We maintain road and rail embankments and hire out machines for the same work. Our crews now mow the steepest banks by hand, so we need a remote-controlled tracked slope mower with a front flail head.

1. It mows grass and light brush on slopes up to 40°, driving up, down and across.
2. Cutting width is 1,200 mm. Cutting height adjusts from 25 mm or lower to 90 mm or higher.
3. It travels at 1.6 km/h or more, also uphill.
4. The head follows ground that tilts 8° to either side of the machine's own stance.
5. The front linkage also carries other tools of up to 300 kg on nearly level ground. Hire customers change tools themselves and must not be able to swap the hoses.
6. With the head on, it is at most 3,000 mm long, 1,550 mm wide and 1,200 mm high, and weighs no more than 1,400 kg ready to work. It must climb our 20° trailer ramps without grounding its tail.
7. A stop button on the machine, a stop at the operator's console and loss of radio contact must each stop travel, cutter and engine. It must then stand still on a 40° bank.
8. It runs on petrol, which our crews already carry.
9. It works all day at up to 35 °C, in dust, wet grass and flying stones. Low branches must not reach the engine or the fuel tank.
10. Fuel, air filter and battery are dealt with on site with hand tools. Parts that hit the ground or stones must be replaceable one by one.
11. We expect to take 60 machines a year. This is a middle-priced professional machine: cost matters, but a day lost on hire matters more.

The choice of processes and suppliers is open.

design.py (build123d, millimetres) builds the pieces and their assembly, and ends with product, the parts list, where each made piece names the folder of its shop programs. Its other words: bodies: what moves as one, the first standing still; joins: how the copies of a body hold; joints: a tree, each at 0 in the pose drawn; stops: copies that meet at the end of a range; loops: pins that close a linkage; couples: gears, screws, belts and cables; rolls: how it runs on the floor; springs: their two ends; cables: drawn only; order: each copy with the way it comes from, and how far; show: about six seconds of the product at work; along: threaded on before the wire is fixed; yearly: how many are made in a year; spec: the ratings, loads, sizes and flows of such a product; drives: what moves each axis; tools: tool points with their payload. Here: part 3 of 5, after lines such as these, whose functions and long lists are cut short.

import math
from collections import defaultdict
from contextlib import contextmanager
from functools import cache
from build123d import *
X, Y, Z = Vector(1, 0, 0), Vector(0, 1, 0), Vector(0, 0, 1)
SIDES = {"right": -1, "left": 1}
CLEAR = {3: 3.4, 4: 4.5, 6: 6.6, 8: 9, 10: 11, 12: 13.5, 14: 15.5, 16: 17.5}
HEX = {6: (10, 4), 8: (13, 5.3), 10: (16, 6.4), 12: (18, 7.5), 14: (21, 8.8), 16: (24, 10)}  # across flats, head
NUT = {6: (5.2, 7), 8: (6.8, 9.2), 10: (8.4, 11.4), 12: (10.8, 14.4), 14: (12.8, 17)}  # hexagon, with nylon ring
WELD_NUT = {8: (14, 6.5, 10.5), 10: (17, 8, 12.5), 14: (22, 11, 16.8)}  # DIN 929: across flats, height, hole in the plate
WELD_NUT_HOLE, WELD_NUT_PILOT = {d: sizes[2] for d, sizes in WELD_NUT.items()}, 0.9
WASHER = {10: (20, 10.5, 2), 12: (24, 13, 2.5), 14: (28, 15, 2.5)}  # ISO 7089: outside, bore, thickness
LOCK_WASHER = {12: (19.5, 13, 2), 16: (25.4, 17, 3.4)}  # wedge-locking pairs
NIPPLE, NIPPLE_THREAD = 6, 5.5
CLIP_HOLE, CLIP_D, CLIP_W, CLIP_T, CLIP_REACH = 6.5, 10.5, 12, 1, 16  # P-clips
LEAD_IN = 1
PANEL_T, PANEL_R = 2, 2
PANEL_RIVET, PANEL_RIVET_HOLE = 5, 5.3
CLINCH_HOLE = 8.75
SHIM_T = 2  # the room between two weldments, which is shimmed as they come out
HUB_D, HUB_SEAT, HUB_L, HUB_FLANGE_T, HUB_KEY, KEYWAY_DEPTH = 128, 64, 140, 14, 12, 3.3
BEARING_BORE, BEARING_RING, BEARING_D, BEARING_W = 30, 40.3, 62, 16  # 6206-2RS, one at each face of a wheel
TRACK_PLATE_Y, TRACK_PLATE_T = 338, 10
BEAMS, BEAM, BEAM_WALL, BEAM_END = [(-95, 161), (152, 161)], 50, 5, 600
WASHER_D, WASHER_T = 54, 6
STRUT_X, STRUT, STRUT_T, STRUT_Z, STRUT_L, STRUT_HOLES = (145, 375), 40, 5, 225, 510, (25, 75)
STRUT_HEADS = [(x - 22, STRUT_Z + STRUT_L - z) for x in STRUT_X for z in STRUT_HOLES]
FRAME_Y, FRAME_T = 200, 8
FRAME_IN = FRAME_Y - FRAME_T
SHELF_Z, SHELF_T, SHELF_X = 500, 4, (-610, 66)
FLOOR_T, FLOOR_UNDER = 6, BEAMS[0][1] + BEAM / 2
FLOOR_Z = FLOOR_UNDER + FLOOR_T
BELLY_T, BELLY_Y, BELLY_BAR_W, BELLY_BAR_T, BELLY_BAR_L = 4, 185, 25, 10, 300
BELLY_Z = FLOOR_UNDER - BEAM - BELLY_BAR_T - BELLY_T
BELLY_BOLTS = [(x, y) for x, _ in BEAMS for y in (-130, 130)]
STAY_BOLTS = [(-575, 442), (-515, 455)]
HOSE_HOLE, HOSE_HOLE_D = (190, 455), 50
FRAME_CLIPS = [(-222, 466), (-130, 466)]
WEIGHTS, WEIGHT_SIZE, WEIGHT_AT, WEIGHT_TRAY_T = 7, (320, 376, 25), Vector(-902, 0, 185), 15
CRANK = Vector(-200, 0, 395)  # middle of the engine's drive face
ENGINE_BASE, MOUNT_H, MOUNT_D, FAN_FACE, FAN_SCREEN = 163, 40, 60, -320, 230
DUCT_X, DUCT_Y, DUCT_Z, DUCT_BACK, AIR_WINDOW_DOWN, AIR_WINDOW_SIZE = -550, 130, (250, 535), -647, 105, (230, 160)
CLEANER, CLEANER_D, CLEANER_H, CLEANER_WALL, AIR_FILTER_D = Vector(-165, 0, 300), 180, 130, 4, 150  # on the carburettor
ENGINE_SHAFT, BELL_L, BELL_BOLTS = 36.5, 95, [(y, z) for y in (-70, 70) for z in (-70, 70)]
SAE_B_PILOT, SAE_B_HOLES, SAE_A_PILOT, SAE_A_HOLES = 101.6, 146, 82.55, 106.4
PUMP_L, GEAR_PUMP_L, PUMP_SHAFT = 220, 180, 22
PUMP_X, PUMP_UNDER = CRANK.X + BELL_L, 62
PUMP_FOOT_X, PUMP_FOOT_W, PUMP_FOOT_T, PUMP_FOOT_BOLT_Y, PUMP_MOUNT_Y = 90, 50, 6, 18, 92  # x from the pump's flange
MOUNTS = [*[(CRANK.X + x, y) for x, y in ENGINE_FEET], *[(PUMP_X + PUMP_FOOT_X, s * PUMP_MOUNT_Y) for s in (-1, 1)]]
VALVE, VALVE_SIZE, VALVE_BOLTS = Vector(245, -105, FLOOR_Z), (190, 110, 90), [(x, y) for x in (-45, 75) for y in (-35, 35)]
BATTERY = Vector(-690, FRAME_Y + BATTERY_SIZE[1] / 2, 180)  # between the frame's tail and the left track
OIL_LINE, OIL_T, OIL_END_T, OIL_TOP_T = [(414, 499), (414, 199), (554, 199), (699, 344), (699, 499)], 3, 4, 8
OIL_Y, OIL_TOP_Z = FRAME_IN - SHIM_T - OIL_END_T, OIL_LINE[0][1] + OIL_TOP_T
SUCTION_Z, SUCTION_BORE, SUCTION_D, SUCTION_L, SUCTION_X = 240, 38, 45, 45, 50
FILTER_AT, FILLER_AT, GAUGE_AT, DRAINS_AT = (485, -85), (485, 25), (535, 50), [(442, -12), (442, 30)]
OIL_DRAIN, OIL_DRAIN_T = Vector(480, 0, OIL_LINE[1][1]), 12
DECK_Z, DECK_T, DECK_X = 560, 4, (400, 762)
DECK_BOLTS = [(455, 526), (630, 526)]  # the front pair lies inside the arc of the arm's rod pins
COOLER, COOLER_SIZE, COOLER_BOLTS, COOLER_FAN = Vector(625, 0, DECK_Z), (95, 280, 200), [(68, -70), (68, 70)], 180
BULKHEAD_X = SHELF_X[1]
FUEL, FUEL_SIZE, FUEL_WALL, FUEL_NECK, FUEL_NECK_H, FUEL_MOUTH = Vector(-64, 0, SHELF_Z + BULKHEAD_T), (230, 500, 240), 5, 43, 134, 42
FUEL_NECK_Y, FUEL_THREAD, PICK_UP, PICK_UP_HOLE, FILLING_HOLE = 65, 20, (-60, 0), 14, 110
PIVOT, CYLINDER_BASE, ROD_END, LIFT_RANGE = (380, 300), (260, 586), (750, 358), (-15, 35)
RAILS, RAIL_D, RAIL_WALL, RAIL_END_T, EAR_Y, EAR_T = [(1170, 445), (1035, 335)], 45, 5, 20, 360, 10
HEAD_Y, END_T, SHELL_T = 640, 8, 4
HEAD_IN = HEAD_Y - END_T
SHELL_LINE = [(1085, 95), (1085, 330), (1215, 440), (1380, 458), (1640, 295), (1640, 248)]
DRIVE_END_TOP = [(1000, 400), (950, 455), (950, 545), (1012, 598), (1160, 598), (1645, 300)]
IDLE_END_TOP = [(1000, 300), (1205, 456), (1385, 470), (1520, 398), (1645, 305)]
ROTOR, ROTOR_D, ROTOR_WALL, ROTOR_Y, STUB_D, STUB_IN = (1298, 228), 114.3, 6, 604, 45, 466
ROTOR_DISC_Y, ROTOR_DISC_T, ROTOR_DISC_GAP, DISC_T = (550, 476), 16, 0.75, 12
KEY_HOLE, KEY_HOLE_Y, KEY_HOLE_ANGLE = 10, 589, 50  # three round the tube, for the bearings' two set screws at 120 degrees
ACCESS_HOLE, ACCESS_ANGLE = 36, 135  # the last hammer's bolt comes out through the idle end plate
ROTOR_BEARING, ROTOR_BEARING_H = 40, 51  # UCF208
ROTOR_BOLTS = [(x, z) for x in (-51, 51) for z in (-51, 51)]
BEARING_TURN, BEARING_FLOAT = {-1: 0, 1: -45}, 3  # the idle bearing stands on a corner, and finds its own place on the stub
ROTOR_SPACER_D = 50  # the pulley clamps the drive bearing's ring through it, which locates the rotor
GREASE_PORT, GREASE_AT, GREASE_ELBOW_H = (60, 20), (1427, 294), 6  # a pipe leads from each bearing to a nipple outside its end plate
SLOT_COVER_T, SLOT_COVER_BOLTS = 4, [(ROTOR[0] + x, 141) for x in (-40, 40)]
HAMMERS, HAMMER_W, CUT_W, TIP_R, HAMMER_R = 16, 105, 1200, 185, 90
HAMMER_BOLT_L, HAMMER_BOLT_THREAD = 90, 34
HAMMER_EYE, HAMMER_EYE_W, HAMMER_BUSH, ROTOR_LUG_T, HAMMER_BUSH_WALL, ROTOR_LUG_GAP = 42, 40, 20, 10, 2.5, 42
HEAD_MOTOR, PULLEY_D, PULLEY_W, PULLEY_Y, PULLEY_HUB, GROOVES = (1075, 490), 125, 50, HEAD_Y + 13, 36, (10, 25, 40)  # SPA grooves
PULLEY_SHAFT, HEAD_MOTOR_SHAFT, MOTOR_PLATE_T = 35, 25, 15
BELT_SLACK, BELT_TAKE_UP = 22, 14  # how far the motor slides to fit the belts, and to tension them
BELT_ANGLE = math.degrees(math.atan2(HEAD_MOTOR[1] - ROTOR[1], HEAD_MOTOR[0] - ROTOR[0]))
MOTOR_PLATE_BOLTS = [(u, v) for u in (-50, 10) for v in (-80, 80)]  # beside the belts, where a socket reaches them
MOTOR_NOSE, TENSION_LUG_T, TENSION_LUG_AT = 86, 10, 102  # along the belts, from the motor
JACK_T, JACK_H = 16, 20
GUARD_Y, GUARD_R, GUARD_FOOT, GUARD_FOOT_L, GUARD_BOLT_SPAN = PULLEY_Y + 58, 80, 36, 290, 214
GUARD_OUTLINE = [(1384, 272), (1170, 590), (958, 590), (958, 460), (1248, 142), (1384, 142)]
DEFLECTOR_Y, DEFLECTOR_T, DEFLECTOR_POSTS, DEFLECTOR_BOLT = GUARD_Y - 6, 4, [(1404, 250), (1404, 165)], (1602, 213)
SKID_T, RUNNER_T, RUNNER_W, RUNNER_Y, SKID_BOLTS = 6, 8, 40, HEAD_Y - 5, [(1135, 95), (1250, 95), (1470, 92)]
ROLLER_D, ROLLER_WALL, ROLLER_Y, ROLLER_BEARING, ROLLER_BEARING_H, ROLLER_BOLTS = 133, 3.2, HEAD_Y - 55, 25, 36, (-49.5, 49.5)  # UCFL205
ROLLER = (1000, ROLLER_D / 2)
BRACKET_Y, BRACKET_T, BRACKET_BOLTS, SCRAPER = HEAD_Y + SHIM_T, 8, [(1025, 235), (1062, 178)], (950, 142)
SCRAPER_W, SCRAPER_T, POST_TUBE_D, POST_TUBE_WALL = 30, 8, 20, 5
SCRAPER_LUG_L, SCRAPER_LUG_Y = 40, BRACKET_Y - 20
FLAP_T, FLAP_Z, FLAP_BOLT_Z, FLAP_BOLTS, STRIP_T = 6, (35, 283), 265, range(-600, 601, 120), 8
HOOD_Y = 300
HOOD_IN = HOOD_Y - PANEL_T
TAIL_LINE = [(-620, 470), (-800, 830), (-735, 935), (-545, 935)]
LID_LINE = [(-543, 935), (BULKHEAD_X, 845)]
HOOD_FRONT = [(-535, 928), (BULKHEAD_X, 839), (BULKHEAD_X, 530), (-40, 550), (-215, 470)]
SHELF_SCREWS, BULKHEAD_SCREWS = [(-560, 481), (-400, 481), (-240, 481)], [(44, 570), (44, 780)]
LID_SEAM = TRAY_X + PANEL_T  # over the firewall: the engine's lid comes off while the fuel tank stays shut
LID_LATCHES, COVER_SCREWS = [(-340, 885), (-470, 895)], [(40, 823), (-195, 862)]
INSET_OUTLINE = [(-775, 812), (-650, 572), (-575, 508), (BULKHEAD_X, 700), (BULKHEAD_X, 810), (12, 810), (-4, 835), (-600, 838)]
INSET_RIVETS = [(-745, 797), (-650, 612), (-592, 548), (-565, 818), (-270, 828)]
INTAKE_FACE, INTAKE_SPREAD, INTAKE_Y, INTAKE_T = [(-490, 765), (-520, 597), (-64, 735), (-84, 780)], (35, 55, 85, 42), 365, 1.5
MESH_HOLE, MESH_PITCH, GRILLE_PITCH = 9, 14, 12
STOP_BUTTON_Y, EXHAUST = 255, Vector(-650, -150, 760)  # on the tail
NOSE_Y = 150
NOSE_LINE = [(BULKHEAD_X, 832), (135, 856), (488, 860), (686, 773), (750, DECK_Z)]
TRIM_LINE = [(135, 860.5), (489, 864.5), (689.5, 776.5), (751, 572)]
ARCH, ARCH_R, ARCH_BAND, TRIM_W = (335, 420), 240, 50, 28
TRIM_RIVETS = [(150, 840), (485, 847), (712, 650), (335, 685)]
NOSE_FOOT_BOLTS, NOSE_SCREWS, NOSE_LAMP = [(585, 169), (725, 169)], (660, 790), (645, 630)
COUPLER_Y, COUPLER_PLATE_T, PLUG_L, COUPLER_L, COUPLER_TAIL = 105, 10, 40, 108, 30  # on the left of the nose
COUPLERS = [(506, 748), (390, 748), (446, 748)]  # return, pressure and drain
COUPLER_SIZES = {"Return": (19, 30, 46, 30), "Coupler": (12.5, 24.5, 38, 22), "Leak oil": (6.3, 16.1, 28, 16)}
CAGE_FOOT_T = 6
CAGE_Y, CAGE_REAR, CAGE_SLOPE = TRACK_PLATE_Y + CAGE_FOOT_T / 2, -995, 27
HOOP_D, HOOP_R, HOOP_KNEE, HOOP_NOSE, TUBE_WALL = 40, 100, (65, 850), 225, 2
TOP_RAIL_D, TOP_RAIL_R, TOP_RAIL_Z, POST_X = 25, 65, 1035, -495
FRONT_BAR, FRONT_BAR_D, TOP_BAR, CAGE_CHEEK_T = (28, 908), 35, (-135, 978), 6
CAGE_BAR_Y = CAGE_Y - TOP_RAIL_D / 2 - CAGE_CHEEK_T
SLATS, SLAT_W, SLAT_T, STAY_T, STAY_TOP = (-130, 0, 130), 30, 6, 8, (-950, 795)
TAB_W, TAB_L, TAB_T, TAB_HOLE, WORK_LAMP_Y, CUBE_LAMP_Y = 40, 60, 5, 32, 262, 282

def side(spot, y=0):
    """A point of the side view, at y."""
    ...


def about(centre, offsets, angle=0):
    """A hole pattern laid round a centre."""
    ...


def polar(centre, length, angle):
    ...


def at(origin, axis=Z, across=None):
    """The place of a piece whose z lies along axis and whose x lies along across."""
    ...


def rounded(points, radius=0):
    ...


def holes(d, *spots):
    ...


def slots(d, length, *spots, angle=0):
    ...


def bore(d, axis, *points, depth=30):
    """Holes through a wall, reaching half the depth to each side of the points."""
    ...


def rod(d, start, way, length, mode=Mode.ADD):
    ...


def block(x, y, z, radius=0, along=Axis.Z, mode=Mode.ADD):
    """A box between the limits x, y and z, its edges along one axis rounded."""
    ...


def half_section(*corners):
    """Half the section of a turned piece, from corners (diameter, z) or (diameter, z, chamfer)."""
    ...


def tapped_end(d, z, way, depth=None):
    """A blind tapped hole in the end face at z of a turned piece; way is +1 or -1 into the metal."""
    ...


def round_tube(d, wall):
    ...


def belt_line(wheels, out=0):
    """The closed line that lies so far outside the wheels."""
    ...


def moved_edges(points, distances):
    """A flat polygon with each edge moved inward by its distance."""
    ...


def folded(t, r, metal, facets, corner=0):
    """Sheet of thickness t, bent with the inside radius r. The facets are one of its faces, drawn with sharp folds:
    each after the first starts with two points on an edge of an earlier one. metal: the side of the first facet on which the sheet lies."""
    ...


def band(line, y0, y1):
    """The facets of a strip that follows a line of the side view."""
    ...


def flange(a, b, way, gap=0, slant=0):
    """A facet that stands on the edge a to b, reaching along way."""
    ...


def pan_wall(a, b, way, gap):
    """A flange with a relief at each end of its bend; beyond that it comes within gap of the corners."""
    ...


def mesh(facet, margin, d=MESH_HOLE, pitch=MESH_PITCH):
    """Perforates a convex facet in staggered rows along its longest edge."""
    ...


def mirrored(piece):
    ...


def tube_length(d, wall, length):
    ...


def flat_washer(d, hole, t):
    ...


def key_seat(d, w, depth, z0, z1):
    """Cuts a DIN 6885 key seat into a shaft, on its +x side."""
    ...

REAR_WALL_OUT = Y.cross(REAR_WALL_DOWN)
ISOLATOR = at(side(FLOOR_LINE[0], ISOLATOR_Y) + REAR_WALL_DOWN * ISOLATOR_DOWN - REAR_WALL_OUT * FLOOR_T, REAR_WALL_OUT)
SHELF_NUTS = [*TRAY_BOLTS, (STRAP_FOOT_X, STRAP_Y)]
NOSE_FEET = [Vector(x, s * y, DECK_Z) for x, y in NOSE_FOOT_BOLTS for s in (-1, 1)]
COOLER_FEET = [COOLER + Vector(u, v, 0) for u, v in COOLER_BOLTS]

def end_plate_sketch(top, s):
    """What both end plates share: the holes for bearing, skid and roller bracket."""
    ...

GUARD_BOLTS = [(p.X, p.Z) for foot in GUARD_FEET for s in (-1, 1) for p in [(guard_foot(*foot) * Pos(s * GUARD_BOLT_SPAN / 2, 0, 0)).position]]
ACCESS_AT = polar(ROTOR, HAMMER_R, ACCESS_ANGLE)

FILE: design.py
def make_drive_end_plate():
    """The rotor's drive stub comes up through its slot."""
    middle, travel = polar(HEAD_MOTOR, (BELT_TAKE_UP - BELT_SLACK) / 2, BELT_ANGLE), BELT_SLACK + BELT_TAKE_UP
    with BuildPart() as part:
        with BuildSketch(Plane.XZ):
            add(end_plate_sketch(DRIVE_END_TOP, -1))
            slots(STUB_D, 200, (ROTOR[0], ROTOR[1] - 100), angle=90)
            holes(ROTOR_SPACER_D + 6, ROTOR)
            slots(66, travel, middle, angle=BELT_ANGLE)
            slots(CLEAR[10], travel, *about(middle, MOTOR_PLATE_BOLTS, BELT_ANGLE), angle=BELT_ANGLE)
            holes(8, *GUARD_BOLTS, *DEFLECTOR_POSTS, DEFLECTOR_BOLT, *SLOT_COVER_BOLTS)
        extrude(amount=END_T / 2, both=True)
    return part.part

def make_slot_cover():
    """It shuts the rotor's slot against stones and fingers."""
    half = [(32, 58), (32, 120), (54, 126), (54, 161)]
    with BuildPart() as part:
        with BuildSketch(Plane.XZ):
            add(rounded([(ROTOR[0] + x, z) for x, z in half] + [(ROTOR[0] - x, z) for x, z in reversed(half)], 4))
            holes(CLEAR[8], *SLOT_COVER_BOLTS)
        extrude(amount=SLOT_COVER_T / 2, both=True)
    return part.part


def make_idle_end_plate():
    with BuildPart() as part:
        with BuildSketch(Plane.XZ):
            add(end_plate_sketch(IDLE_END_TOP, 1))
            holes(ACCESS_HOLE, ACCESS_AT)
        extrude(amount=END_T / 2, both=True)
    return part.part


def head_ear(top):
    wall, knee, ridge, crest = (Vector(p) for p in SHELL_LINE[:4])
    with BuildPart() as part:
        with BuildSketch(Plane.XZ):
            add(rounded([(wall.X, 260), knee, ridge, ridge + (crest - ridge) * 0.3, *top, (1000, 372), (1000, 302)]))
            fillet(vertices().filter_by(lambda v: v.X < 1050 or v.Y > 460), 15)
            holes(CLEAR[16], *RAILS)
        extrude(amount=EAR_T / 2, both=True)
    return part.part


def make_head_ear_right():
    return head_ear([(1240, 512), (1125, 500)])


def make_head_ear_left():
    return head_ear([(1195, 474), (1150, 474)])


KEY_HOLES = [(X.rotate(Axis.Z, KEY_HOLE_ANGLE + turn), ROTOR_Y + s * KEY_HOLE_Y) for turn in (0, 120, 240) for s in (-1, 1)]


def make_rotor_tube():
    """Its ends reach over the bearing housings, so that grass and wire can't wind onto the seals."""
    with BuildPart() as part:
        add(tube_length(ROTOR_D, ROTOR_WALL, 2 * ROTOR_Y))
        for way, z in KEY_HOLES:
            rod(KEY_HOLE, (0, 0, z), way, ROTOR_D, Mode.SUBTRACT)
    return part.part


def make_rotor_disc():
    """Three nibs are dressed to the raw tube's bore, and centre it for welding. Two of them line up each stub."""
    inside = ROTOR_D / 2 - ROTOR_WALL
    with BuildPart() as part:
        with BuildSketch():
            Circle(inside - ROTOR_DISC_GAP)
            with PolarLocations(inside - 8.1, 3):
                Circle(8)
            holes(STUB_D + 0.2, (0, 0))
        extrude(amount=ROTOR_DISC_T)
    return part.part


STUB_SHOULDER = HEAD_IN - ROTOR_BEARING_H
SHAFT_TIP, KEY_SEAT, ROTOR_KEY, ROTOR_KEY_DEPTH = PULLEY_Y + PULLEY_HUB - 0.5, (PULLEY_Y + 4, PULLEY_Y + 32), 10, 5


IDLE_SEAT = STUB_SHOULDER - BEARING_FLOAT, HEAD_IN - BEARING_FLOAT
RING_FACE, JOURNAL_END = HEAD_IN - 2, PULLEY_Y - 1


def drive_stub(stock=0):
    """z is the distance from the head's middle. The stock comes off its seats after welding, with the rotor between centres."""
    journal, nose = ROTOR_BEARING + stock, PULLEY_SHAFT + stock
    with BuildPart() as part:
        revolve(half_section((0, STUB_IN), (STUB_D, STUB_IN, LEAD_IN), (STUB_D, STUB_SHOULDER), (journal, STUB_SHOULDER), (journal, JOURNAL_END, LEAD_IN + stock / 2),
                             (nose, JOURNAL_END), (nose, SHAFT_TIP, LEAD_IN + stock / 2), (0, SHAFT_TIP)), Axis.Z)
        key_seat(PULLEY_SHAFT, ROTOR_KEY, ROTOR_KEY_DEPTH, *KEY_SEAT)
        tapped_end(12, SHAFT_TIP, -1)
    return part.part


def make_drive_stub():
    return drive_stub()


def make_rotor_spacer():
    length, hole = PULLEY_Y - RING_FACE, ROTOR_BEARING + 0.1
    with BuildPart() as part:
        revolve(half_section((hole, 0, 0.5), (ROTOR_SPACER_D, 0, 0.5), (ROTOR_SPACER_D, length, 0.5), (hole, length, 0.5)), Axis.Z)
    return part.part


def idle_stub(stock=0):
    (shoulder, end), journal = IDLE_SEAT, ROTOR_BEARING + stock
    with BuildPart() as part:
        revolve(half_section((0, STUB_IN), (STUB_D, STUB_IN, LEAD_IN), (STUB_D, shoulder), (journal, shoulder), (journal, end, LEAD_IN + stock / 2), (0, end)), Axis.Z)
        tapped_end(12, end, -1)  # it takes the centre, and the puller
    return part.part


def make_idle_stub():
    return idle_stub()


def make_rotor_lug():
    """The origin is the rotor's axis; the lug stands out along x. Each pair is welded on with a bush clamped between."""
    with BuildPart() as part:
        with BuildSketch():
            add(Face(belt_line([((0, 0), 38), ((HAMMER_R, 0), 22)])))
            holes(ROTOR_D, (0, 0))
            holes(14.5, (HAMMER_R, 0))
        extrude(amount=ROTOR_LUG_T / 2, both=True)
    return part.part


HAMMER_L, HAMMER_GATE = TIP_R - HAMMER_R, 18  # the casting's gate is ground off at a flat behind the eye
HAMMER_BACK = [(12, -14), (45, -13), (76, -10), (HAMMER_L - 3, 6)]
HAMMER_FACE = [(HAMMER_L - 4, 28), (HAMMER_L - 5.5, 28), (74, 10), (45, 7), (12, 14)]  # it starts at the bevelled cutting edge


def hammer_blank():
    """The eye lies along z at the origin; the blade reaches along x and hooks toward +y, the way it travels."""
    with BuildPart() as part:
        with BuildSketch():
            Circle(HAMMER_EYE / 2)
            add(rounded(HAMMER_BACK + HAMMER_FACE))
        extrude(amount=HAMMER_W / 2, both=True)
        with BuildSketch(Plane.XZ):
            half = [(-HAMMER_GATE, HAMMER_EYE_W / 2), (34, HAMMER_EYE_W / 2), (64, HAMMER_W / 2), (110, HAMMER_W / 2)]
            add(rounded(half + [(x, -z) for x, z in reversed(half)]))
            fillet(vertices().filter_by(lambda v: v.X > 0), 10)
        extrude(amount=40, both=True, mode=Mode.INTERSECT)
    return part.part


def make_hammer():
    with BuildPart() as part:
        add(hammer_blank())
        bore(HAMMER_BUSH + 0.5, Z, (0, 0, 0), depth=HAMMER_EYE_W)
    return part.part


def make_hammer_bush():
    return tube_length(HAMMER_BUSH, HAMMER_BUSH_WALL, ROTOR_LUG_GAP)


def make_rotor_bearing():
    """UCF208 housing; z = 0 is its mounting face."""
    with BuildPart() as part:
        block((-65, 65), (-65, 65), (0, 15), 14)
        revolve(half_section((0, 15), (104, 15), (92, 36, 3), (0, 36)), Axis.Z)
        rod(8, (GREASE_PORT[0], 0, GREASE_PORT[1]), -X, 14)  # pipe fitting
        bore(54.1, Z, (0, 0, 0), depth=80)
        rod(66, (0, 0, 14), Z, 14, Mode.SUBTRACT)
        bore(16, Z, *[(x, y, 0) for x, y in ROTOR_BOLTS])
    return part.part


def bearing_insert(hole, d, height, middle):
    """The inner ring of a flange bearing, with the collar that runs in its housing's groove."""
    with BuildPart() as part:
        revolve(half_section((hole, 2), (d, 2), (d, middle[0] + 0.05), (d + 11.9, middle[0] + 0.05), (d + 11.9, middle[1] - 0.05), (d, middle[1] - 0.05),
                             (d, height), (hole, height)), Axis.Z)
    return part.part


def make_rotor_bearing_ring():
    return bearing_insert(ROTOR_BEARING, 54, ROTOR_BEARING_H, (14, 28))


def make_roller_bearing():
    """UCFL205 housing."""
    with BuildPart() as part:
        with BuildSketch():
            add(Face(belt_line([((ROLLER_BOLTS[0], 0), 15.5), ((0, -1), 33), ((ROLLER_BOLTS[1], 0), 15.5), ((0, 1), 33)])))
        extrude(amount=13)
        rod(62, (0, 0, 0), Z, 27)
        bore(34.1, Z, (0, 0, 0), depth=80)
        rod(46, (0, 0, 10), Z, 12, Mode.SUBTRACT)
        bore(16, Z, *[(x, 0, 0) for x in ROLLER_BOLTS], depth=26)
    return part.part


def make_roller_bearing_ring():
    return bearing_insert(ROLLER_BEARING, 34, ROLLER_BEARING_H, (10, 22))


BELT_RIDE = PULLEY_D / 2 + 2.75


def v_section(z, depth):
    """An SPA groove, or the belt in it, as corners (diameter, z)."""
    narrow = 6.4 - depth * math.tan(math.radians(19))
    return [(2 * BELT_RIDE, z - 6.4), (2 * (BELT_RIDE - depth), z - narrow), (2 * (BELT_RIDE - depth), z + narrow), (2 * BELT_RIDE, z + 6.4)]


def pulley(hole, key, key_depth):
    with BuildPart() as part:
        revolve(half_section((hole, 0, 0.5), (2 * BELT_RIDE, 0), *[c for z in GROOVES for c in v_section(z, 14)], (2 * BELT_RIDE, PULLEY_W),
                             (84, PULLEY_W), (84, PULLEY_HUB), (hole, PULLEY_HUB)), Axis.Z)
        block((0, hole / 2 + key_depth), (-key / 2, key / 2), (0, PULLEY_HUB), mode=Mode.SUBTRACT)
    return part.part


def make_rotor_pulley():
    return pulley(PULLEY_SHAFT, ROTOR_KEY, KEYWAY_DEPTH)


def make_motor_pulley():
    return pulley(HEAD_MOTOR_SHAFT, 8, KEYWAY_DEPTH)


def make_v_belt():
    """It runs round the origin and round a second pulley on +x."""
    span, section = math.dist(ROTOR, HEAD_MOTOR), half_section(*v_section(0, 10))
    with BuildPart() as part:
        for centre, start in ((0, 90), (span, -90)):
            end = Pos(centre, 0, 0) * section.rotate(Axis.Z, start)
            revolve(end, Axis((centre, 0, 0), Z), 180)
            extrude(end, span, dir=-X if centre else X)
    return part.part


def make_motor_plate():
    """x lies along the belts; it slides in the end plate's slots to tension them."""
    with BuildPart() as part:
        with BuildSketch():
            half = [(-65, 95), (22, 95), (MOTOR_NOSE, 24)]
            add(rounded(half + [(u, -v) for u, v in reversed(half)], 8))
            holes(SAE_A_PILOT + 0.3, (0, 0))
            holes(10, *MOTOR_PLATE_BOLTS, (0, -SAE_A_HOLES / 2), (0, SAE_A_HOLES / 2))
        extrude(amount=MOTOR_PLATE_T)
    return part.part


def make_jack_block():
    with BuildPart() as part:
        with BuildSketch():
            Rectangle(JACK_H, 28)
            holes(10, (0, 0))
        extrude(amount=JACK_T)
    return part.part


def make_tension_lug():
    """It stands on the end plate at x = 0; a bolt through it draws the motor away from the rotor."""
    eye = MOTOR_PLATE_T + JACK_H / 2
    with BuildPart() as part:
        with BuildSketch():
            add(rounded([(0, -24), (eye + 16, -16), (eye + 16, 16), (0, 24)]))
            holes(CLEAR[10], (eye, 0))
        extrude(amount=TENSION_LUG_T)
    return part.part


HEAD_MOTOR_Y = HEAD_IN - MOTOR_PLATE_T
HEAD_PORTS = [(-24, 112), (16, 112), (56, 112)]  # x and depth of pressure, return and drain on the valve block
HEAD_PORT_Z = 72


def make_head_motor():
    """Gear motor with outrigger bearing and run-down valves. z = 0 is its SAE A flange, x points forward, y up."""
    with BuildPart() as part:
        with BuildSketch(Plane.XY.offset(-12)):
            ears = about((0, 0), [(0, -SAE_A_HOLES / 2), (1, 0), (0, SAE_A_HOLES / 2), (-1, 0)], BELT_ANGLE)
            add(Face(belt_line(list(zip(ears, (13, 45, 13, 45))))))
            holes(CLEAR[10], *ears[::2])
        extrude(amount=12)
        rod(SAE_A_PILOT, (0, 0, 0), Z, 6)
        rod(60, (0, 0, 0), Z, PULLEY_Y - HEAD_MOTOR_Y - 6)
        rod(80, (0, 0, 0), -Z, 70)
        block((-44, 44), (-48, 44), (-140, -60), 16)
        block((-42, 75), (36, HEAD_PORT_Z), (-138, -75), 4)
        rod(32.1, (0, 0, -20), Z, 60, Mode.SUBTRACT)
        bore(20, Y, *[(x, HEAD_PORT_Z, -depth) for x, depth in HEAD_PORTS], depth=32)
    return part.part


def make_head_motor_shaft():
    """z is the distance from the head's middle."""
    with BuildPart() as part:
        revolve(half_section((0, HEAD_MOTOR_Y - 19.9), (32, HEAD_MOTOR_Y - 19.9), (32, PULLEY_Y), (HEAD_MOTOR_SHAFT, PULLEY_Y),
                             (HEAD_MOTOR_SHAFT, SHAFT_TIP, LEAD_IN), (0, SHAFT_TIP)), Axis.Z)
        key_seat(HEAD_MOTOR_SHAFT, 8, 4, *KEY_SEAT)
        tapped_end(12, SHAFT_TIP, -1)
    return part.part


ELBOW_H, ELBOW_L, BANJO_H, BANJO_THREAD = 32, 70, 48, 12


def make_hose_elbow():
    """A banjo, which stands still while its bolt is screwed in; its crimped sleeve points along +y."""
    with BuildPart() as part:
        revolve(half_section((0, 0), (27, 0), (27, 12), (32, 16), (32, BANJO_H, 2), (0, BANJO_H)), Axis.Z)
        rod(20, (0, 0, ELBOW_H), Y, 30)
        rod(29, (0, 28, ELBOW_H), Y, ELBOW_L - 28)
        bore(20.2, Z, (0, 0, 0), depth=2 * BANJO_H)
    return part.part


def make_banjo_bolt():
    with BuildPart() as part:
        with BuildSketch():
            RegularPolygon(13.5, 6, major_radius=False)
        extrude(amount=9)
        rod(20, (0, 0, 0), -Z, BANJO_H + BANJO_THREAD)
    return part.part


def make_belt_guard():
    """The guard's face; rings of slots over both pulleys let the belts cool."""
    with BuildPart() as part:
        with BuildSketch(Plane.XZ.offset(GUARD_Y)):
            add(rounded(GUARD_OUTLINE, GUARD_R))
            for centre in (ROTOR, HEAD_MOTOR):
                for radius in (28, 43, 58):
                    for angle in range(15, 360, 90):
                        SlotArc(Pos(*centre) * Edge.make_circle(radius, start_angle=angle, end_angle=angle + 78 - 700 / radius), 6, mode=Mode.SUBTRACT)
        extrude(amount=-PANEL_T)
    return part.part


def make_guard_rim():
    """A strip that is rolled round the guard's corners; its seam lies on the lower side."""
    a, b = (Vector(p) for p in GUARD_OUTLINE[3:5])
    start, end = ((a + b) / 2 + (b - a).normalized() * s for s in (0.5, -0.5))
    line = [tuple(start), *GUARD_OUTLINE[4:], *GUARD_OUTLINE[:4], tuple(end)]
    with BuildPart() as part:
        add(folded(PANEL_T, GUARD_R - PANEL_T, X + Z, band(line, PANEL_T - GUARD_Y, -HEAD_Y)))
    return part.part


def make_guard_foot():
    with BuildPart() as part:
        with BuildSketch():
            Trapezoid(GUARD_FOOT_L, GUARD_FOOT, 60, rotation=180)
            holes(CLEAR[8], *[(s * GUARD_BOLT_SPAN / 2, 0) for s in (-1, 1)])
        extrude(amount=PANEL_T)
    return part.part


def make_deflector():
    """A ramp that leads brush past the belt guard."""
    stations = [(1388, DEFLECTOR_Y, 142, 277), (1432, DEFLECTOR_Y, 142, 277), (1578, HEAD_Y + DEFLECTOR_T, 156, 262), (1624, HEAD_Y + DEFLECTOR_T, 162, 262)]
    facets = [[(x, -y, low), (x, -y, high), (u, -v, top), (u, -v, foot)] for (x, y, low, high), (u, v, foot, top) in zip(stations, stations[1:])]
    with BuildPart() as part:
        add(folded(DEFLECTOR_T, 6, Y, facets, 12))
        bore(CLEAR[8], Y, *[side(p, -DEFLECTOR_Y) for p in DEFLECTOR_POSTS], side(DEFLECTOR_BOLT, -HEAD_Y), depth=12)
    return part.part


def make_deflector_post():
    return tube_length(POST_TUBE_D, POST_TUBE_WALL, DEFLECTOR_Y - DEFLECTOR_T - HEAD_Y)


RUNNER_LINE = [(1085, 31), (1450, 31), (1546, 79), (1622, 163)]  # its sole lies 20 below the hammers' circle


def make_skid_runner():
    with BuildPart() as part:
        add(folded(RUNNER_T, 20, -Z, band(RUNNER_LINE, -RUNNER_W / 2, RUNNER_W / 2), 6))
    return part.part


def make_skid_plate():
    top = [(1581, 137), (1538, 90), (1500, 76), (1494, 112), (1450, 112), (1440, 66), (1310, 66), (1296, 125), (1095, 125)]
    with BuildPart() as part:
        with BuildSketch(Plane.XZ):
            add(rounded([(1095, RUNNER_LINE[0][1]), *RUNNER_LINE[1:3], (1590, 127.6), *top]))
            fillet(vertices().filter_by(lambda v: v.Y < 80 and v.X in (RUNNER_LINE[1][0], RUNNER_LINE[2][0])), 22)
            holes(CLEAR[10], *SKID_BOLTS)
        extrude(amount=SKID_T / 2, both=True)
    return part.part


def make_roller_tube():
    return tube_length(ROLLER_D, ROLLER_WALL, 2 * ROLLER_Y)


def make_roller_disc():
    return flat_washer(ROLLER_D - 4, 30.4, DISC_T)


def make_roller_stub():
    """z is the distance from the head's middle."""
    start, shoulder = ROLLER_Y - 18, BRACKET_Y - ROLLER_BEARING_H - 2
    with BuildPart() as part:
        revolve(half_section((0, start), (30, start, LEAD_IN), (30, shoulder), (ROLLER_BEARING, shoulder), (ROLLER_BEARING, BRACKET_Y - 2, LEAD_IN), (0, BRACKET_Y - 2)), Axis.Z)
    return part.part


def make_roller_bracket():
    with BuildPart() as part:
        with BuildSketch(Plane.XZ):
            add(rounded([(928, 40), (1075, 36), (1086, 195), (1040, 262), (1000, 255), (925, 160)], 15))
            holes(CLEAR[12], *BRACKET_BOLTS)
            holes(CLEAR[14], *[(ROLLER[0] + x, ROLLER[1]) for x in ROLLER_BOLTS])
        extrude(amount=BRACKET_T / 2, both=True)
    return part.part


def make_scraper():
    with BuildPart() as part:
        Box(SCRAPER_W, SCRAPER_T, 2 * BRACKET_Y - 4)
        bore(CLEAR[10], Y, *[(0, 0, s * SCRAPER_LUG_Y) for s in (-1, 1)])
    return part.part


def make_scraper_lug():
    """Welded inside a roller bracket, it takes the scraper's bolt."""
    with BuildPart() as part:
        Box(SCRAPER_W, SCRAPER_T, SCRAPER_LUG_L)
        bore(10, Y, (0, 0, 0))
    return part.part


def make_flap():
    """x lies across the head, y up; slits let each leaf give on its own."""
    with BuildPart() as part:
        with BuildSketch():
            add(rounded([(s * (HEAD_IN - 4), z) for s, z in zip((-1, 1, 1, -1), (FLAP_Z[0], FLAP_Z[0], FLAP_Z[1], FLAP_Z[1]))], 4))
            holes(CLEAR[8], *[(y, FLAP_BOLT_Z) for y in FLAP_BOLTS])
            slots(6, 370, *[(y + 60, FLAP_Z[0]) for y in FLAP_BOLTS[:-1]], angle=90)
        extrude(amount=FLAP_T)
    return part.part


def make_flap_strip():
    with BuildPart() as part:
        with BuildSketch():
            RectangleRounded(2 * HEAD_IN - 16, 25, 3)
            holes(8, *[(y, 0) for y in FLAP_BOLTS])
        extrude(amount=STRIP_T)
    return part.part


# ---------------------------------------------------------------- hoods

INSET_Y = HOOD_Y + PANEL_T


def intake_rim(spread=1.0, y=INSET_Y):
    return moved_edges([side(p, -y) for p in INTAKE_FACE], [-spread * s for s in INTAKE_SPREAD])[0]


def intake_window():
    return rounded([(p.X, p.Z) for p in moved_edges(intake_rim(), [22] * 4)[0]], 12)


def make_hood_side():
    with BuildPart() as part:
        with BuildSketch(Plane.XZ):
            add(rounded(TAIL_LINE + HOOD_FRONT, 4))
            add(intake_window(), mode=Mode.SUBTRACT)
            slots(11, 42, *[(x, 893) for x in range(-715, -570, 24)], angle=70)
            holes(CLEAR[6], *SHELF_SCREWS, *BULKHEAD_SCREWS)
            holes(CLINCH_HOLE, *LID_LATCHES, *COVER_SCREWS)
            holes(PANEL_RIVET_HOLE, *INSET_RIVETS)
        extrude(amount=PANEL_T / 2, both=True)
    return part.part


def on_tail(facet, part, y):
    """A place on the outside of a facet of the tail: z points out, x across the machine."""
    a, b = side(TAIL_LINE[facet], y), side(TAIL_LINE[facet + 1], y)
    return at(a + (b - a) * part, (b - a).cross(Y).normalized(), Y)


def make_hood_tail():
    """Its upper slots let the engine's hot air out, well above the two rows that open into the fan's duct."""
    with BuildPart() as part:
        add(folded(PANEL_T, 4, X, band(TAIL_LINE, -HOOD_IN, HOOD_IN)))
        inlets = [(0, k / 20, y) for k in (1.5, 2.5) for y in (-60, 60)]
        outlets = [(0, k / 20, y) for k in range(7, 14) for y in (-180, -60, 60, 180)] + [(1, k / 6, y) for k in range(1, 6) for y in (-120, 0, 120)]
        with BuildSketch(*[Plane(on_tail(*spot)) for spot in inlets + outlets]):
            SlotOverall(100, 10)
        extrude(amount=-PANEL_T, mode=Mode.SUBTRACT)
        with Locations(on_tail(0, 0.8, EXHAUST.Y)):
            Cylinder(36, 10, mode=Mode.SUBTRACT)
        with Locations(on_tail(1, 0.5, STOP_BUTTON_Y)):
            Cylinder(12.25, 10, mode=Mode.SUBTRACT)
    return part.part


LID_SLOPE = side(LID_LINE[1]) - side(LID_LINE[0])


def on_lid(x):
    return x, LID_LINE[0][1] + LID_SLOPE.Z * (x - LID_LINE[0][0]) / LID_SLOPE.X


ON_LID = side(on_lid(FUEL.X), FUEL_NECK_Y)
FILLER_COLLAR = at(ON_LID, -LID_SLOPE.cross(Y), Y)


def hood_top(skirt, screws):
    """A panel whose skirts lie on the hood's sides; the skirt's first two corners are its fold."""
    skirts = [[side(p, s * INSET_Y) for p in skirt] for s in (-1, 1)]
    with BuildPart() as part:
        add(folded(PANEL_T, PANEL_R, -Z, [band(skirt[:2], -INSET_Y, INSET_Y)[0], *skirts], 4))
        bore(CLEAR[6], Y, *[side(p, s * INSET_Y) for p in screws for s in (-1, 1)], depth=10)
    return part.part


def make_hood_lid():
    """On four wing screws over the air cleaner; it lifts out through the cage."""
    return hood_top([LID_LINE[0], on_lid(LID_SEAM - 1), (LID_SEAM - 1, 842), (-505, 845)], LID_LATCHES)


def make_tank_cover():
    with BuildPart() as part:
        add(hood_top([on_lid(LID_SEAM + 1), LID_LINE[1], (BULKHEAD_X, 814), (16, 814), (0, 839), (LID_SEAM + 1, 842)], COVER_SCREWS))
        bore(FILLING_HOLE, LID_SLOPE.cross(Y), ON_LID)
    return part.part


def make_hood_inset():
    with BuildPart() as part:
        with BuildSketch(Plane.XZ):
            add(rounded(INSET_OUTLINE, 6))
            add(intake_window(), mode=Mode.SUBTRACT)
            holes(PANEL_RIVET_HOLE, *INSET_RIVETS)
            holes(CLEAR[6], BULKHEAD_SCREWS[1])
        extrude(amount=PANEL_T / 2, both=True)
    return part.part


def make_intake_right():
    """A perforated bulge of five facets; its rim is welded on the black inset."""
    face, rim = [side(p, -INTAKE_Y) for p in INTAKE_FACE], intake_rim(y=INSET_Y + 1.3)
    hips = [[face[k], face[(k + 1) % 4], rim[(k + 1) % 4], rim[k]] for k in range(4)]
    hips = [moved_edges(hip, [0, 1.3, 0, 1.3])[0] for hip in hips]
    with BuildPart() as part:
        add(folded(INTAKE_T, PANEL_R, Y, [face, *hips]))
        for facet in (face, hips[2], hips[3]):
            mesh(facet, 13)
    return part.part


def make_intake_left():
    return mirrored(make_intake_right())


def arch_cut(radius):
    return Pos(*ARCH) * Face(Wire.make_circle(radius))


def make_nose_side_right():
    y = -NOSE_Y
    face = [side(p, y) for p in (*NOSE_LINE, (ARCH[0], DECK_Z), (200, 620), (BULKHEAD_X, 620))]
    foot = flange(side((555, DECK_Z), y), face[4], -Y * 32)
    back = flange(face[-1], face[0], -Y * 30)
    with BuildPart() as part:
        add(folded(PANEL_T, PANEL_R, -Y, [[p + Y * PANEL_T for p in facet] for facet in (face, foot, back)], 3))
        with BuildSketch(Plane.XZ.offset(NOSE_Y)):
            add(arch_cut(ARCH_R))
        extrude(amount=-PANEL_T, mode=Mode.SUBTRACT)
        bore(CLEAR[8], Z, *[(x, -v, DECK_Z) for x, v in NOSE_FOOT_BOLTS], depth=10)
        bore(CLEAR[6], X, *[(BULKHEAD_X, y - 17, z) for z in NOSE_SCREWS], depth=10)
        bore(PANEL_RIVET_HOLE, Y, *[side(p, y) for p in TRIM_RIVETS], depth=10)
        bore(CLEAR[8], Y, side(NOSE_LAMP, y), depth=10)
    return part.part


def make_nose_side_left():
    with BuildPart() as part:
        add(mirrored(make_nose_side_right()))
        with BuildSketch(Plane.XZ.offset(-NOSE_Y)):
            SlotCenterPoint((Vector(COUPLERS[0]) + Vector(COUPLERS[1])) / 2, COUPLERS[0], 54)
        extrude(amount=PANEL_T, mode=Mode.SUBTRACT)
    return part.part


def make_nose_skin():
    """The oil cooler breathes through its front."""
    y = NOSE_Y - PANEL_T
    facets = band([(NOSE_LINE[0][0] + 3, NOSE_LINE[0][1] + 1), *NOSE_LINE[1:4], (NOSE_LINE[4][0] - 1, DECK_Z + 3.3)], -y, y)
    front = facets[3]
    grille = [front[0] + Y * 18, front[1] - Y * 18, front[2] - Y * 18, front[3] + Y * 18]
    with BuildPart() as part:
        add(folded(PANEL_T, 4, -Z, facets))
        mesh(grille, 15, pitch=GRILLE_PITCH)
    return part.part


def make_nose_trim_right():
    """The orange frame of the front hood: three lips wrap its edge, and a band follows the arch."""
    y, foot = -NOSE_Y - PANEL_T, TRIM_LINE[-1][1]
    face = [side(p, y) for p in (*TRIM_LINE, (ARCH[0], foot), (200, 622), (TRIM_LINE[0][0], 622))]
    lips = [pan_wall(a, b, Y * 26, 1.2) for a, b in zip(face[:3], face[1:4])]
    window = [(p.X, p.Z) for p in moved_edges([*face[:4], side((TRIM_LINE[0][0], foot), y)], [TRIM_W, TRIM_W, TRIM_W + 6, -20, TRIM_W])[0]]
    with BuildPart() as part:
        add(folded(PANEL_T, PANEL_R, Y, [face, *lips]))
        with BuildSketch(Plane.XZ.offset(-y)):
            add(rounded(window, 12))
            add(arch_cut(ARCH_R + ARCH_BAND), mode=Mode.SUBTRACT)
            add(arch_cut(ARCH_R))
        extrude(amount=-PANEL_T, mode=Mode.SUBTRACT)
        bore(PANEL_RIVET_HOLE, Y, *[side(p, y) for p in TRIM_RIVETS], depth=8)
    return part.part


def make_nose_trim_left():
    return mirrored(make_nose_trim_right())


def make_lid_latch():
    with BuildPart() as part:
        rod(6, (0, 0, -12), Z, 12)
        rod(16, (0, 0, 0), Z, 8)
        block((-3, 3), (-14, 14), (6, 16), 2.5)
    return part.part


# ---------------------------------------------------------------- roll cage

DOWNHILL = Vector(1, 0, 0).rotate(Axis.Y, CAGE_SLOPE)
UPHILL_NORMAL = Vector(0, 0, 1).rotate(Axis.Y, CAGE_SLOPE)


def cage_path(knee, nose):
    """A tube that starts at the right front, runs back, across the tail, and forward again."""
    half = [knee + DOWNHILL * nose, knee, Vector(CAGE_REAR, 0, knee.Z)]
    return [p - Y * CAGE_Y for p in half] + [p + Y * CAGE_Y for p in reversed(half)]


RAIL_TOUCH = side(HOOP_KNEE) + UPHILL_NORMAL * (HOOP_D + TOP_RAIL_D) / 2
RAIL_FALL = (RAIL_TOUCH.Z - TOP_RAIL_Z) / DOWNHILL.Z
HOOP_PATH = cage_path(side(HOOP_KNEE), HOOP_NOSE)
TOP_RAIL_PATH = cage_path(RAIL_TOUCH - DOWNHILL * RAIL_FALL, RAIL_FALL + 170)


def bent_tube(path, d, radius):
    with BuildPart() as part:
        with BuildLine() as line:
            FilletPolyline(*path, radius=radius)
        sweep(Plane(path[0], z_dir=path[1] - path[0]) * round_tube(d, TUBE_WALL), line.wire())
    return part.part


def make_cage_hoop():
    return bent_tube(HOOP_PATH, HOOP_D, HOOP_R)


def make_cage_rail():
    return bent_tube(TOP_RAIL_PATH, TOP_RAIL_D, TOP_RAIL_R)


POST_SPAN, POST_D = TOP_RAIL_Z - HOOP_KNEE[1], 22
POST_ENDS = (HOOP_D / 2 - 3.5, POST_SPAN - TOP_RAIL_D / 2 + 6)


def make_cage_post():
    """Along x from the hoop's centre line; both ends are notched to the tubes, which lie along z."""
    with BuildPart() as part:
        extrude(Plane.YZ.offset(POST_ENDS[0]) * round_tube(POST_D, TUBE_WALL), POST_ENDS[1] - POST_ENDS[0], dir=X)
        bore(HOOP_D, Z, (0, 0, 0))
        bore(TOP_RAIL_D, Z, (POST_SPAN, 0, 0))
    return part.part


def make_cage_cheek():
    with BuildPart() as part:
        with BuildSketch(Plane.XZ):
            add(Face(belt_line([(TOP_BAR, 24), (FRONT_BAR, 26)])))
            holes(8, TOP_BAR, FRONT_BAR)  # vents
        extrude(amount=CAGE_CHEEK_T / 2, both=True)
    return part.part


def make_cage_front_bar():
    return tube_length(FRONT_BAR_D, TUBE_WALL, 2 * CAGE_BAR_Y)


def make_cage_top_bar():
    return tube_length(TOP_RAIL_D, TUBE_WALL, 2 * CAGE_BAR_Y)


def make_cage_slat():
    with BuildPart() as part:
        Box(SLAT_W, SLAT_T, round(math.dist(TOP_BAR, FRONT_BAR)) + 24)
    return part.part


def make_cage_foot():
    under = [side(HOOP_KNEE) - UPHILL_NORMAL * HOOP_D / 2 + DOWNHILL * s for s in (HOOP_NOSE, 110)]
    x0, x1, z = STRUT_X[0] - STRUT, STRUT_X[1], STRUT_HEADS[1][1] - 18
    with BuildPart() as part:
        with BuildSketch(Plane.XZ):
            add(rounded([(x0, z), (x1, z), (x1, STRUT_Z + STRUT_L - 8), *[(p.X, p.Z) for p in under], (x0, STRUT_Z + STRUT_L - 5)], 2))
            holes(CLEAR[10], *STRUT_HEADS)
        extrude(amount=CAGE_FOOT_T / 2, both=True)
    return part.part


def make_cage_stay():
    """Holds the hoop's tail from the frame, behind the hood."""
    x, z = STAY_TOP
    with BuildPart() as part:
        with BuildSketch(Plane.XZ):
            add(rounded([(-492, 430), (-492, 478), (-560, 478), (-590, 462), (-645, 462), (x + 2, z + 28), (x - 28, z + 2), (-675, 410), (-650, 395), (-570, 395)], 10))
            holes(CLEAR[10], *STAY_BOLTS, STAY_TOP)
        extrude(amount=STAY_T / 2, both=True)
    return part.part


def make_hoop_lug():
    tube = (CAGE_REAR, HOOP_KNEE[1])
    with BuildPart() as part:
        with BuildSketch(Plane.XZ):
            add(Face(belt_line([(tube, 16), (STAY_TOP, 19)])))
            holes(HOOP_D, tube)
            holes(CLEAR[10], STAY_TOP)
        extrude(amount=STAY_T / 2, both=True)
    return part.part


def make_lamp_tab():
    """The origin lies on the tube."""
    with BuildPart() as part:
        with BuildSketch():
            with Locations((0, TAB_L / 2 - 14)):
                RectangleRounded(TAB_W, TAB_L, 6)
            holes(CLEAR[8], (0, TAB_HOLE))
        extrude(amount=TAB_T)
    return part.part


# ---------------------------------------------------------------- standard parts

def hexagon_bolt(d, length):
    flats, head = HEX[d]
    with BuildPart() as part:
        with BuildSketch():
            RegularPolygon(flats / 2, 6, major_radius=False)
        extrude(amount=head)
        rod(d, (0, 0, 0), -Z, length)
    return part.part


def hexagon_nut(d):
    flats, (hexagon, height) = HEX[d][0], NUT[d]
    with BuildPart() as part:
        with BuildSketch():
            RegularPolygon(flats / 2, 6, major_radius=False)
        extrude(amount=hexagon)
        rod(0.85 * flats, (0, 0, 0), Z, height)
        bore(d, Z, (0, 0, 0), depth=2 * height)
    return part.part


def button_screw(d, length):
    across, high = {3: (5.7, 1.65), 4: (7.6, 2.2), 6: (10.5, 3.3)}[d]
    with BuildPart() as part:
        revolve(half_section((0, -length), (d, -length), (d, 0), (across, 0), (across, 0.2 * high), (0.8 * across, 0.65 * high), (0.42 * across, high), (0, high)), Axis.Z)
    return part.part


def set_screw(d, length):
    with BuildPart() as part:
        revolve(half_section((0, 0), (d, 0), (d, -length, 0.6), (0, -length)), Axis.Z)
    return part.part


def solid_rivet(d, grip):
    head = [(1.75 * d, 0), (1.4 * d, 0.33 * d), (0.7 * d, 0.55 * d), (0, 0.6 * d)]
    with BuildPart() as part:
        revolve(half_section((d, 0), *head, *[(across, -grip - z) for across, z in reversed(head)], (d, -grip)), Axis.Z)
    return part.part

def make_clinch_nut():
    with BuildPart() as part:
        revolve(half_section((6, -0.9), (CLINCH_HOLE, -0.9), (CLINCH_HOLE, 0), (11, 0), (11, 4), (6, 4)), Axis.Z)
    return part.part


def weld_nut(d):
    """z = 0 lies on the plate; its pilot stands in the hole."""
    flats, height, hole = WELD_NUT[d]
    with BuildPart() as part:
        with BuildSketch():
            RegularPolygon(flats / 2, 6, major_radius=False)
        extrude(amount=height)
        rod(hole - 0.1, (0, 0, 0), -Z, WELD_NUT_PILOT)
        bore(d, Z, (0, 0, 0))
    return part.part


def make_hammer_bolt():
    return hexagon_bolt(14, HAMMER_BOLT_L)


def make_grease_nipple():
    with BuildPart() as part:
        with BuildSketch():
            RegularPolygon(3.5, 6, major_radius=False)
        extrude(amount=3)
        revolve(half_section((0, -NIPPLE_THREAD), (NIPPLE, -NIPPLE_THREAD), (NIPPLE, 3), (4.5, 5), (6.5, 8), (4, 10.5), (0, 10.5)), Axis.Z)
    return part.part


def make_grease_elbow():
    """z = 0 lies on the inside of the wall; its nipple stands outside."""
    with BuildPart() as part:
        with BuildSketch():
            RegularPolygon(6, 6, major_radius=False, rotation=30)
        extrude(amount=2 * GREASE_ELBOW_H)
        revolve(half_section((0, 0), (8, 0), (8, -END_T), (4.5, -END_T - 2), (6.5, -END_T - 6), (4, -END_T - 9), (0, -END_T - 9)), Axis.Z)
    return part.part


def make_cable_clip():
    """The origin is its rivet's hole, on the wall; the cable runs along x."""
    ring = Vector(-CLIP_W / 2, CLIP_REACH, CLIP_D / 2)
    with BuildPart() as part:
        block((-CLIP_W / 2, CLIP_W / 2), (-CLIP_W / 2, CLIP_REACH + 2), (0, CLIP_T))
        rod(CLIP_D - 0.5, ring, X, CLIP_W)
        rod(CLIP_HOLE, ring, X, CLIP_W, Mode.SUBTRACT)
        bore(PANEL_RIVET_HOLE, Z, (0, 0, 0))
    return part.part


def make_bearing_inner():
    return flat_washer(BEARING_RING, BEARING_BORE, BEARING_W)


def make_bearing_outer():
    return flat_washer(BEARING_D, BEARING_RING + 0.2, BEARING_W)


# ---------------------------------------------------------------- assembly, step by step

PLACES, BODIES, JOINS, STEPS, STANDARD = defaultdict(list), defaultdict(list, frame=[]), [], [[]], {}
JOINTS, STOPS, COUPLES, SPRINGS = [], [], [], []


def copy(piece, place, body="frame"):
    PLACES[piece].append(place)
    BODIES[body].append(f"{piece}-{len(PLACES[piece])}")
    return BODIES[body][-1]


def step(names, way=None, travel=0, **how):
    STEPS[-1].append({"put": list(names), **({"from": list(Vector(way).normalized()), "travel": travel} if travel else {}), **how})


def put(piece, places, way=None, travel=0, body="frame", weld=(), press=(), **how):
    """Adds copies of a piece in one step, and joins each to the copies named."""
    names = [copy(piece, place, body) for place in (places if isinstance(places, list) else [places])]
    step(names, way, travel, **how)
    JOINS.extend([name, other, kind] for kind, others in (("weld", weld), ("press", press)) for name in names for other in others)
    return names if isinstance(places, list) else names[0]


@contextmanager
def group(name, way=None, travel=0, **how):
    STEPS.append([])
    yield
    steps = STEPS.pop()
    STEPS[-1].append({"group": name, "steps": steps})
    step(["@" + name], way, travel, **how)


def fasten(kind, standard, size, points, out, travel, body, **how):
    STANDARD[f"{kind} {size}"] = f"{standard} {size}"
    return put(f"{kind} {size}", [at(p, out) for p in points], out, travel, body, **how)


def bolts(d, length, points, out, body="frame"):
    """In tapped holes and weld nuts they go in with thread locker, which the joins leave out"""
    return fasten("Bolt", "ISO4017", f"M{d}x{length}", points, out, length + 5, body)


def screws(d, length, points, out, body="frame"):
    return fasten("Screw", "ISO7380", f"M{d}x{length}", points, out, length + 5, body)


def nuts(d, points, out, body="frame", travel=28):
    return fasten("Lock nut", "ISO7040", f"M{d}", points, out, travel, body)


def rivets(d, grip, points, out):
    return fasten("Rivet", "RIVET", f"{d}x{grip:g}", points, out, grip + 10, "frame")


def washed_bolts(d, length, points, out, body="frame"):
    """For slots, and for sheet over a spacer's bore."""
    fasten("Washer", "ISO7089", f"M{d}", points, out, 10, body)
    bolts(d, length, [p + out * WASHER[d][2] for p in points], out, body)


def locked_bolt(d, length, point, out, body):
    """For the end of a shaft that turns or swings."""
    put(f"Lock washer M{d}", at(point, out), out, 10, body)
    bolts(d, length, [point + out * LOCK_WASHER[d][2]], out, body)


def weld_nuts(d, points, out, plate):
    put(f"Weld nut M{d}", [at(p, out) for p in points], out, 10, weld=[plate])


def clinch_nuts(points, out, sheet):
    put("Clinch nut", [at(p, out) for p in points], out, 10, press=[sheet])


def shims(piece, points, out, way, body="frame"):
    """They come from that way, with their slots ahead."""
    put(piece, [at(p, out, out.cross(way)) for p in points], way, 45, body)


def banjos(places, body="frame"):
    put("Hose elbow", places, Z, 60, body)
    put("Banjo bolt", [place * Pos(0, 0, BANJO_H) for place in places], Z, BANJO_H + 20, body)


def tank_pads(places, on):
    for place in places:
        JOINS.append([put("Tank pad", place, Plane(place).z_dir, 10), on, "glue"])


def cable_clips(points, out, toward, wall):
    """P-clips riveted to a wall of that thickness; their loops lie toward that side."""
    put("Cable clip", [at(p, out, toward.cross(out)) for p in points], out, 15)
    rivets(PANEL_RIVET, wall + CLIP_T, [p + out * CLIP_T for p in points], out)


def through_bolts(d, length, points, out, grip, body="frame"):
    bolts(d, length, points, out, body)
    nuts(d, [p - out * grip for p in points], -out, body, length - grip + 2)


def end_washer(point, out, body="frame"):
    put("End washer", at(point, out), out, 15, body)
    locked_bolt(12, 25, point + out * WASHER_T, out, body)


def hinge(name, on, moves, point, axis, **more):
    JOINTS.append({"name": name, "type": "hinge", "on": on, "moves": moves, "at": list(point), "axis": list(axis), **more})


def across(y):
    return Pos(0, y, 0)


def weld_frame():
    with group("frame"):
        floor = put("Floor", Pos())
        sides = [put("Frame side", across(s * (FRAME_Y - FRAME_T / 2)), Y * s, 50, weld=[floor]) for s in (-1, 1)]
        beams = put("Axle beam", [at(side(p), -Y) for p in BEAMS], Y, 900, weld=sides)
        for (x, z), beam in zip(BEAMS, beams):
            put("Belly bar", at((x, 0, z - (BEAM + BELLY_BAR_T) / 2), -Y), -Z, 30, weld=[beam])
        shelves = []
        for (hand, s), plate in zip(SIDES.items(), sides):
            for p, beam in zip(BEAMS, beams):
                beam_flange = put("Beam flange", at(side(p, s * TRACK_PLATE_Y), -Y * s), Y * s, 290, weld=[beam])
                put("Beam gusset", at((p[0], s * FRAME_Y, FLOOR_UNDER), Z, Y * s), Z, 60, weld=[beam, plate, beam_flange])
            put("Shaft boss", [at(side(p, s * FRAME_Y), -Y * s, X * s) for p in (PIVOT, CYLINDER_BASE)], -Y * s, 30, weld=[plate])
            weld_nuts(10, [side(p, s * FRAME_IN) for p in STAY_BOLTS], -Y * s, plate)
            shelves.append(put(f"Shelf {hand}", Pos(), Z, 60, weld=[plate]))
        put("Weight tray", at(WEIGHT_AT - Z * WEIGHT_TRAY_T), -Z, 40, weld=sides)
        with group("fan duct", Z, 320):
            duct = put("Fan duct", Pos())
            cheeks = [put("Duct side", across(s * (DUCT_Y + PANEL_T / 2)), Y * s, 20, weld=[duct]) for s in (-1, 1)]
        JOINS.extend([cheek, floor, "weld"] for cheek in cheeks)
        put("Battery tray", at(BATTERY), Y, 130, weld=[sides[1]])
        for s, shelf in zip((-1, 1), shelves):
            clinch_nuts([side(p, s * (HOOD_IN - SHELF_T)) for p in SHELF_SCREWS], -Y * s, shelf)
            clinch_nuts([Vector(x, s * y, SHELF_Z - SHELF_T) for x, y in SHELF_NUTS], -Z, shelf)
        cable_clips([side(p, FRAME_IN) for p in FRAME_CLIPS], -Y, -Z, FRAME_T)


def fit_oil_tank():
    top = Vector(0, 0, OIL_TOP_Z)
    with group("oil tank", Z, 450):
        shell = put("Oil tank shell", Pos())
        put("Drain boss", at(OIL_DRAIN, -Z), -Z, 20, weld=[shell])
        back = put("Oil tank back", Pos(), -X, 20, weld=[shell])
        put("Suction spigot", at((OIL_LINE[0][0], 0, SUCTION_Z), -X), -X, 20, weld=[back])
        put("Oil tank baffle", across(-35), Z, 320, weld=[shell, back])
        lid = put("Oil tank top", Pos(0, 0, OIL_LINE[0][1]), Z, 30, weld=[shell, back])
        for s in (-1, 1):
            with group(f"tank end {s:+}", Y * s, 30):
                end = put("Oil tank end", across(s * (OIL_Y + OIL_END_T / 2)), weld=[shell, back, lid])
                weld_nuts(8, [side(p, s * OIL_Y) for p in DECK_BOLTS], -Y * s, end)
        put("Drain plug", at(OIL_DRAIN - Z * OIL_DRAIN_T, -Z), -Z, 20)
        put("Return filter", at(top + Vector(FILTER_AT)), Z, 200)
        bolts(8, 20, [top + Vector(*p, 10) for p in about(FILTER_AT, [(0, -45), (0, 45)])], Z)
        banjos([at(top + Vector(p), Z, Y) for p in DRAINS_AT])
        put("Filler breather", at(top + Vector(FILLER_AT)), Z, 30)
        put("Oil gauge", at(top + Vector(GAUGE_AT)), Z, 160)
    for s in (-1, 1):
        shims("Shim", [side(p, s * FRAME_IN) for p in DECK_BOLTS], -Y * s, Z)
    with group("nose deck", Z, 150):
        deck = put("Nose deck", Pos())
        put("Coupler plate", across(COUPLER_Y), Z, 20, weld=[deck])
        weld_nuts(8, [p - Z * DECK_T for p in NOSE_FEET + COOLER_FEET], -Z, deck)
        for kind, p in zip(COUPLER_SIZES, COUPLERS):
            put(f"{kind} plug", at(side(p, COUPLER_Y), Y), Y, 55)
    for s in (-1, 1):
        shims("Shim", [side(p, s * FRAME_Y) for p in DECK_BOLTS], Y * s, -Z)
        bolts(8, 30, [side(p, s * (FRAME_Y + SHIM_T + DECK_T)) for p in DECK_BOLTS], Y * s)
    put("Oil cooler", at(COOLER), Z, 100)
    bolts(8, 16, [p + Z * 4 for p in COOLER_FEET], Z)


def fit_power_pack():
    for s in (-1, 1):
        put("Hose grommet", at(side(HOSE_HOLE, s * FRAME_Y), -Y * s), Y * s, 20)
    put("Valve block", at(VALVE), Z, 450)
    bolts(8, 20, [VALVE + Vector(x, y, -FLOOR_T) for x, y in VALVE_BOLTS], -Z)
    put("Battery isolator", ISOLATOR, path=[list(-REAR_WALL_OUT * 50), [60, 0, 0], [0, 0, 300]])
    put("Panel nut", ISOLATOR * Pos(0, 0, FLOOR_T), REAR_WALL_OUT, 45)
    engine, pump = Pos(CRANK), Pos(PUMP_X, 0, CRANK.Z)
    with group("power pack", Z, 480):
        step([copy("Engine", engine), copy("Crankshaft", engine, "crankshaft"), copy("Air cleaner", Pos(CRANK + CLEANER)), copy("Silencer", engine)])
        put("Engine mount", [at((x, y, FLOOR_Z)) for x, y in MOUNTS[:4]], -Z, 25)
        JOINS.append([put("Fan seal", at(CRANK + X * FAN_FACE, -X), -X, 30), "Engine-1", "glue"])
        put("Coupling", engine, X, 50, "crankshaft")
        put("Bell housing", at(CRANK, X, Y), X, 100)
        bolts(10, 30, [CRANK + Vector(12, y, z) for y, z in BELL_BOLTS], X)
        step([copy("Travel pump", pump), copy("Pump shaft", pump, "crankshaft")], X, 60)
        JOINS.extend([shaft, "Coupling-1", "press"] for shaft in ("Crankshaft-1", "Pump shaft-1"))  # its taper bushes are screwed tight on them
        bolts(12, 30, [Vector(PUMP_X + 14, s * SAE_B_HOLES / 2, CRANK.Z) for s in (-1, 1)], X)
        put("Gear pump", Pos(PUMP_L, 0, 0) * pump, X, 30)
        bolts(10, 30, [Vector(PUMP_X + PUMP_L + 12, s * SAE_A_HOLES / 2, CRANK.Z) for s in (-1, 1)], X)
        put("Pump foot", at((PUMP_X + PUMP_FOOT_X, 0, FLOOR_Z + MOUNT_H), Z, Y), -Z, 30)
        bolts(10, 20, [Vector(PUMP_X + PUMP_FOOT_X, s * PUMP_FOOT_BOLT_Y, CRANK.Z - PUMP_UNDER - PUMP_FOOT_T) for s in (-1, 1)], -Z)
        put("Engine mount", [at((x, y, FLOOR_Z)) for x, y in MOUNTS[4:]], -Z, 25)
        nuts(10, [Vector(x, y, FLOOR_Z + MOUNT_H + PUMP_FOOT_T) for x, y in MOUNTS[4:]], Z)
    bolts(10, 20, [Vector(x, y, FLOOR_UNDER) for x, y in MOUNTS], -Z)
    hinge("engine", "frame", "crankshaft", CRANK, X)
    put("Belly plate", Pos(), -Z, 70)
    bolts(8, 12, [Vector(x, y, BELLY_Z) for x, y in BELLY_BOLTS], -Z)
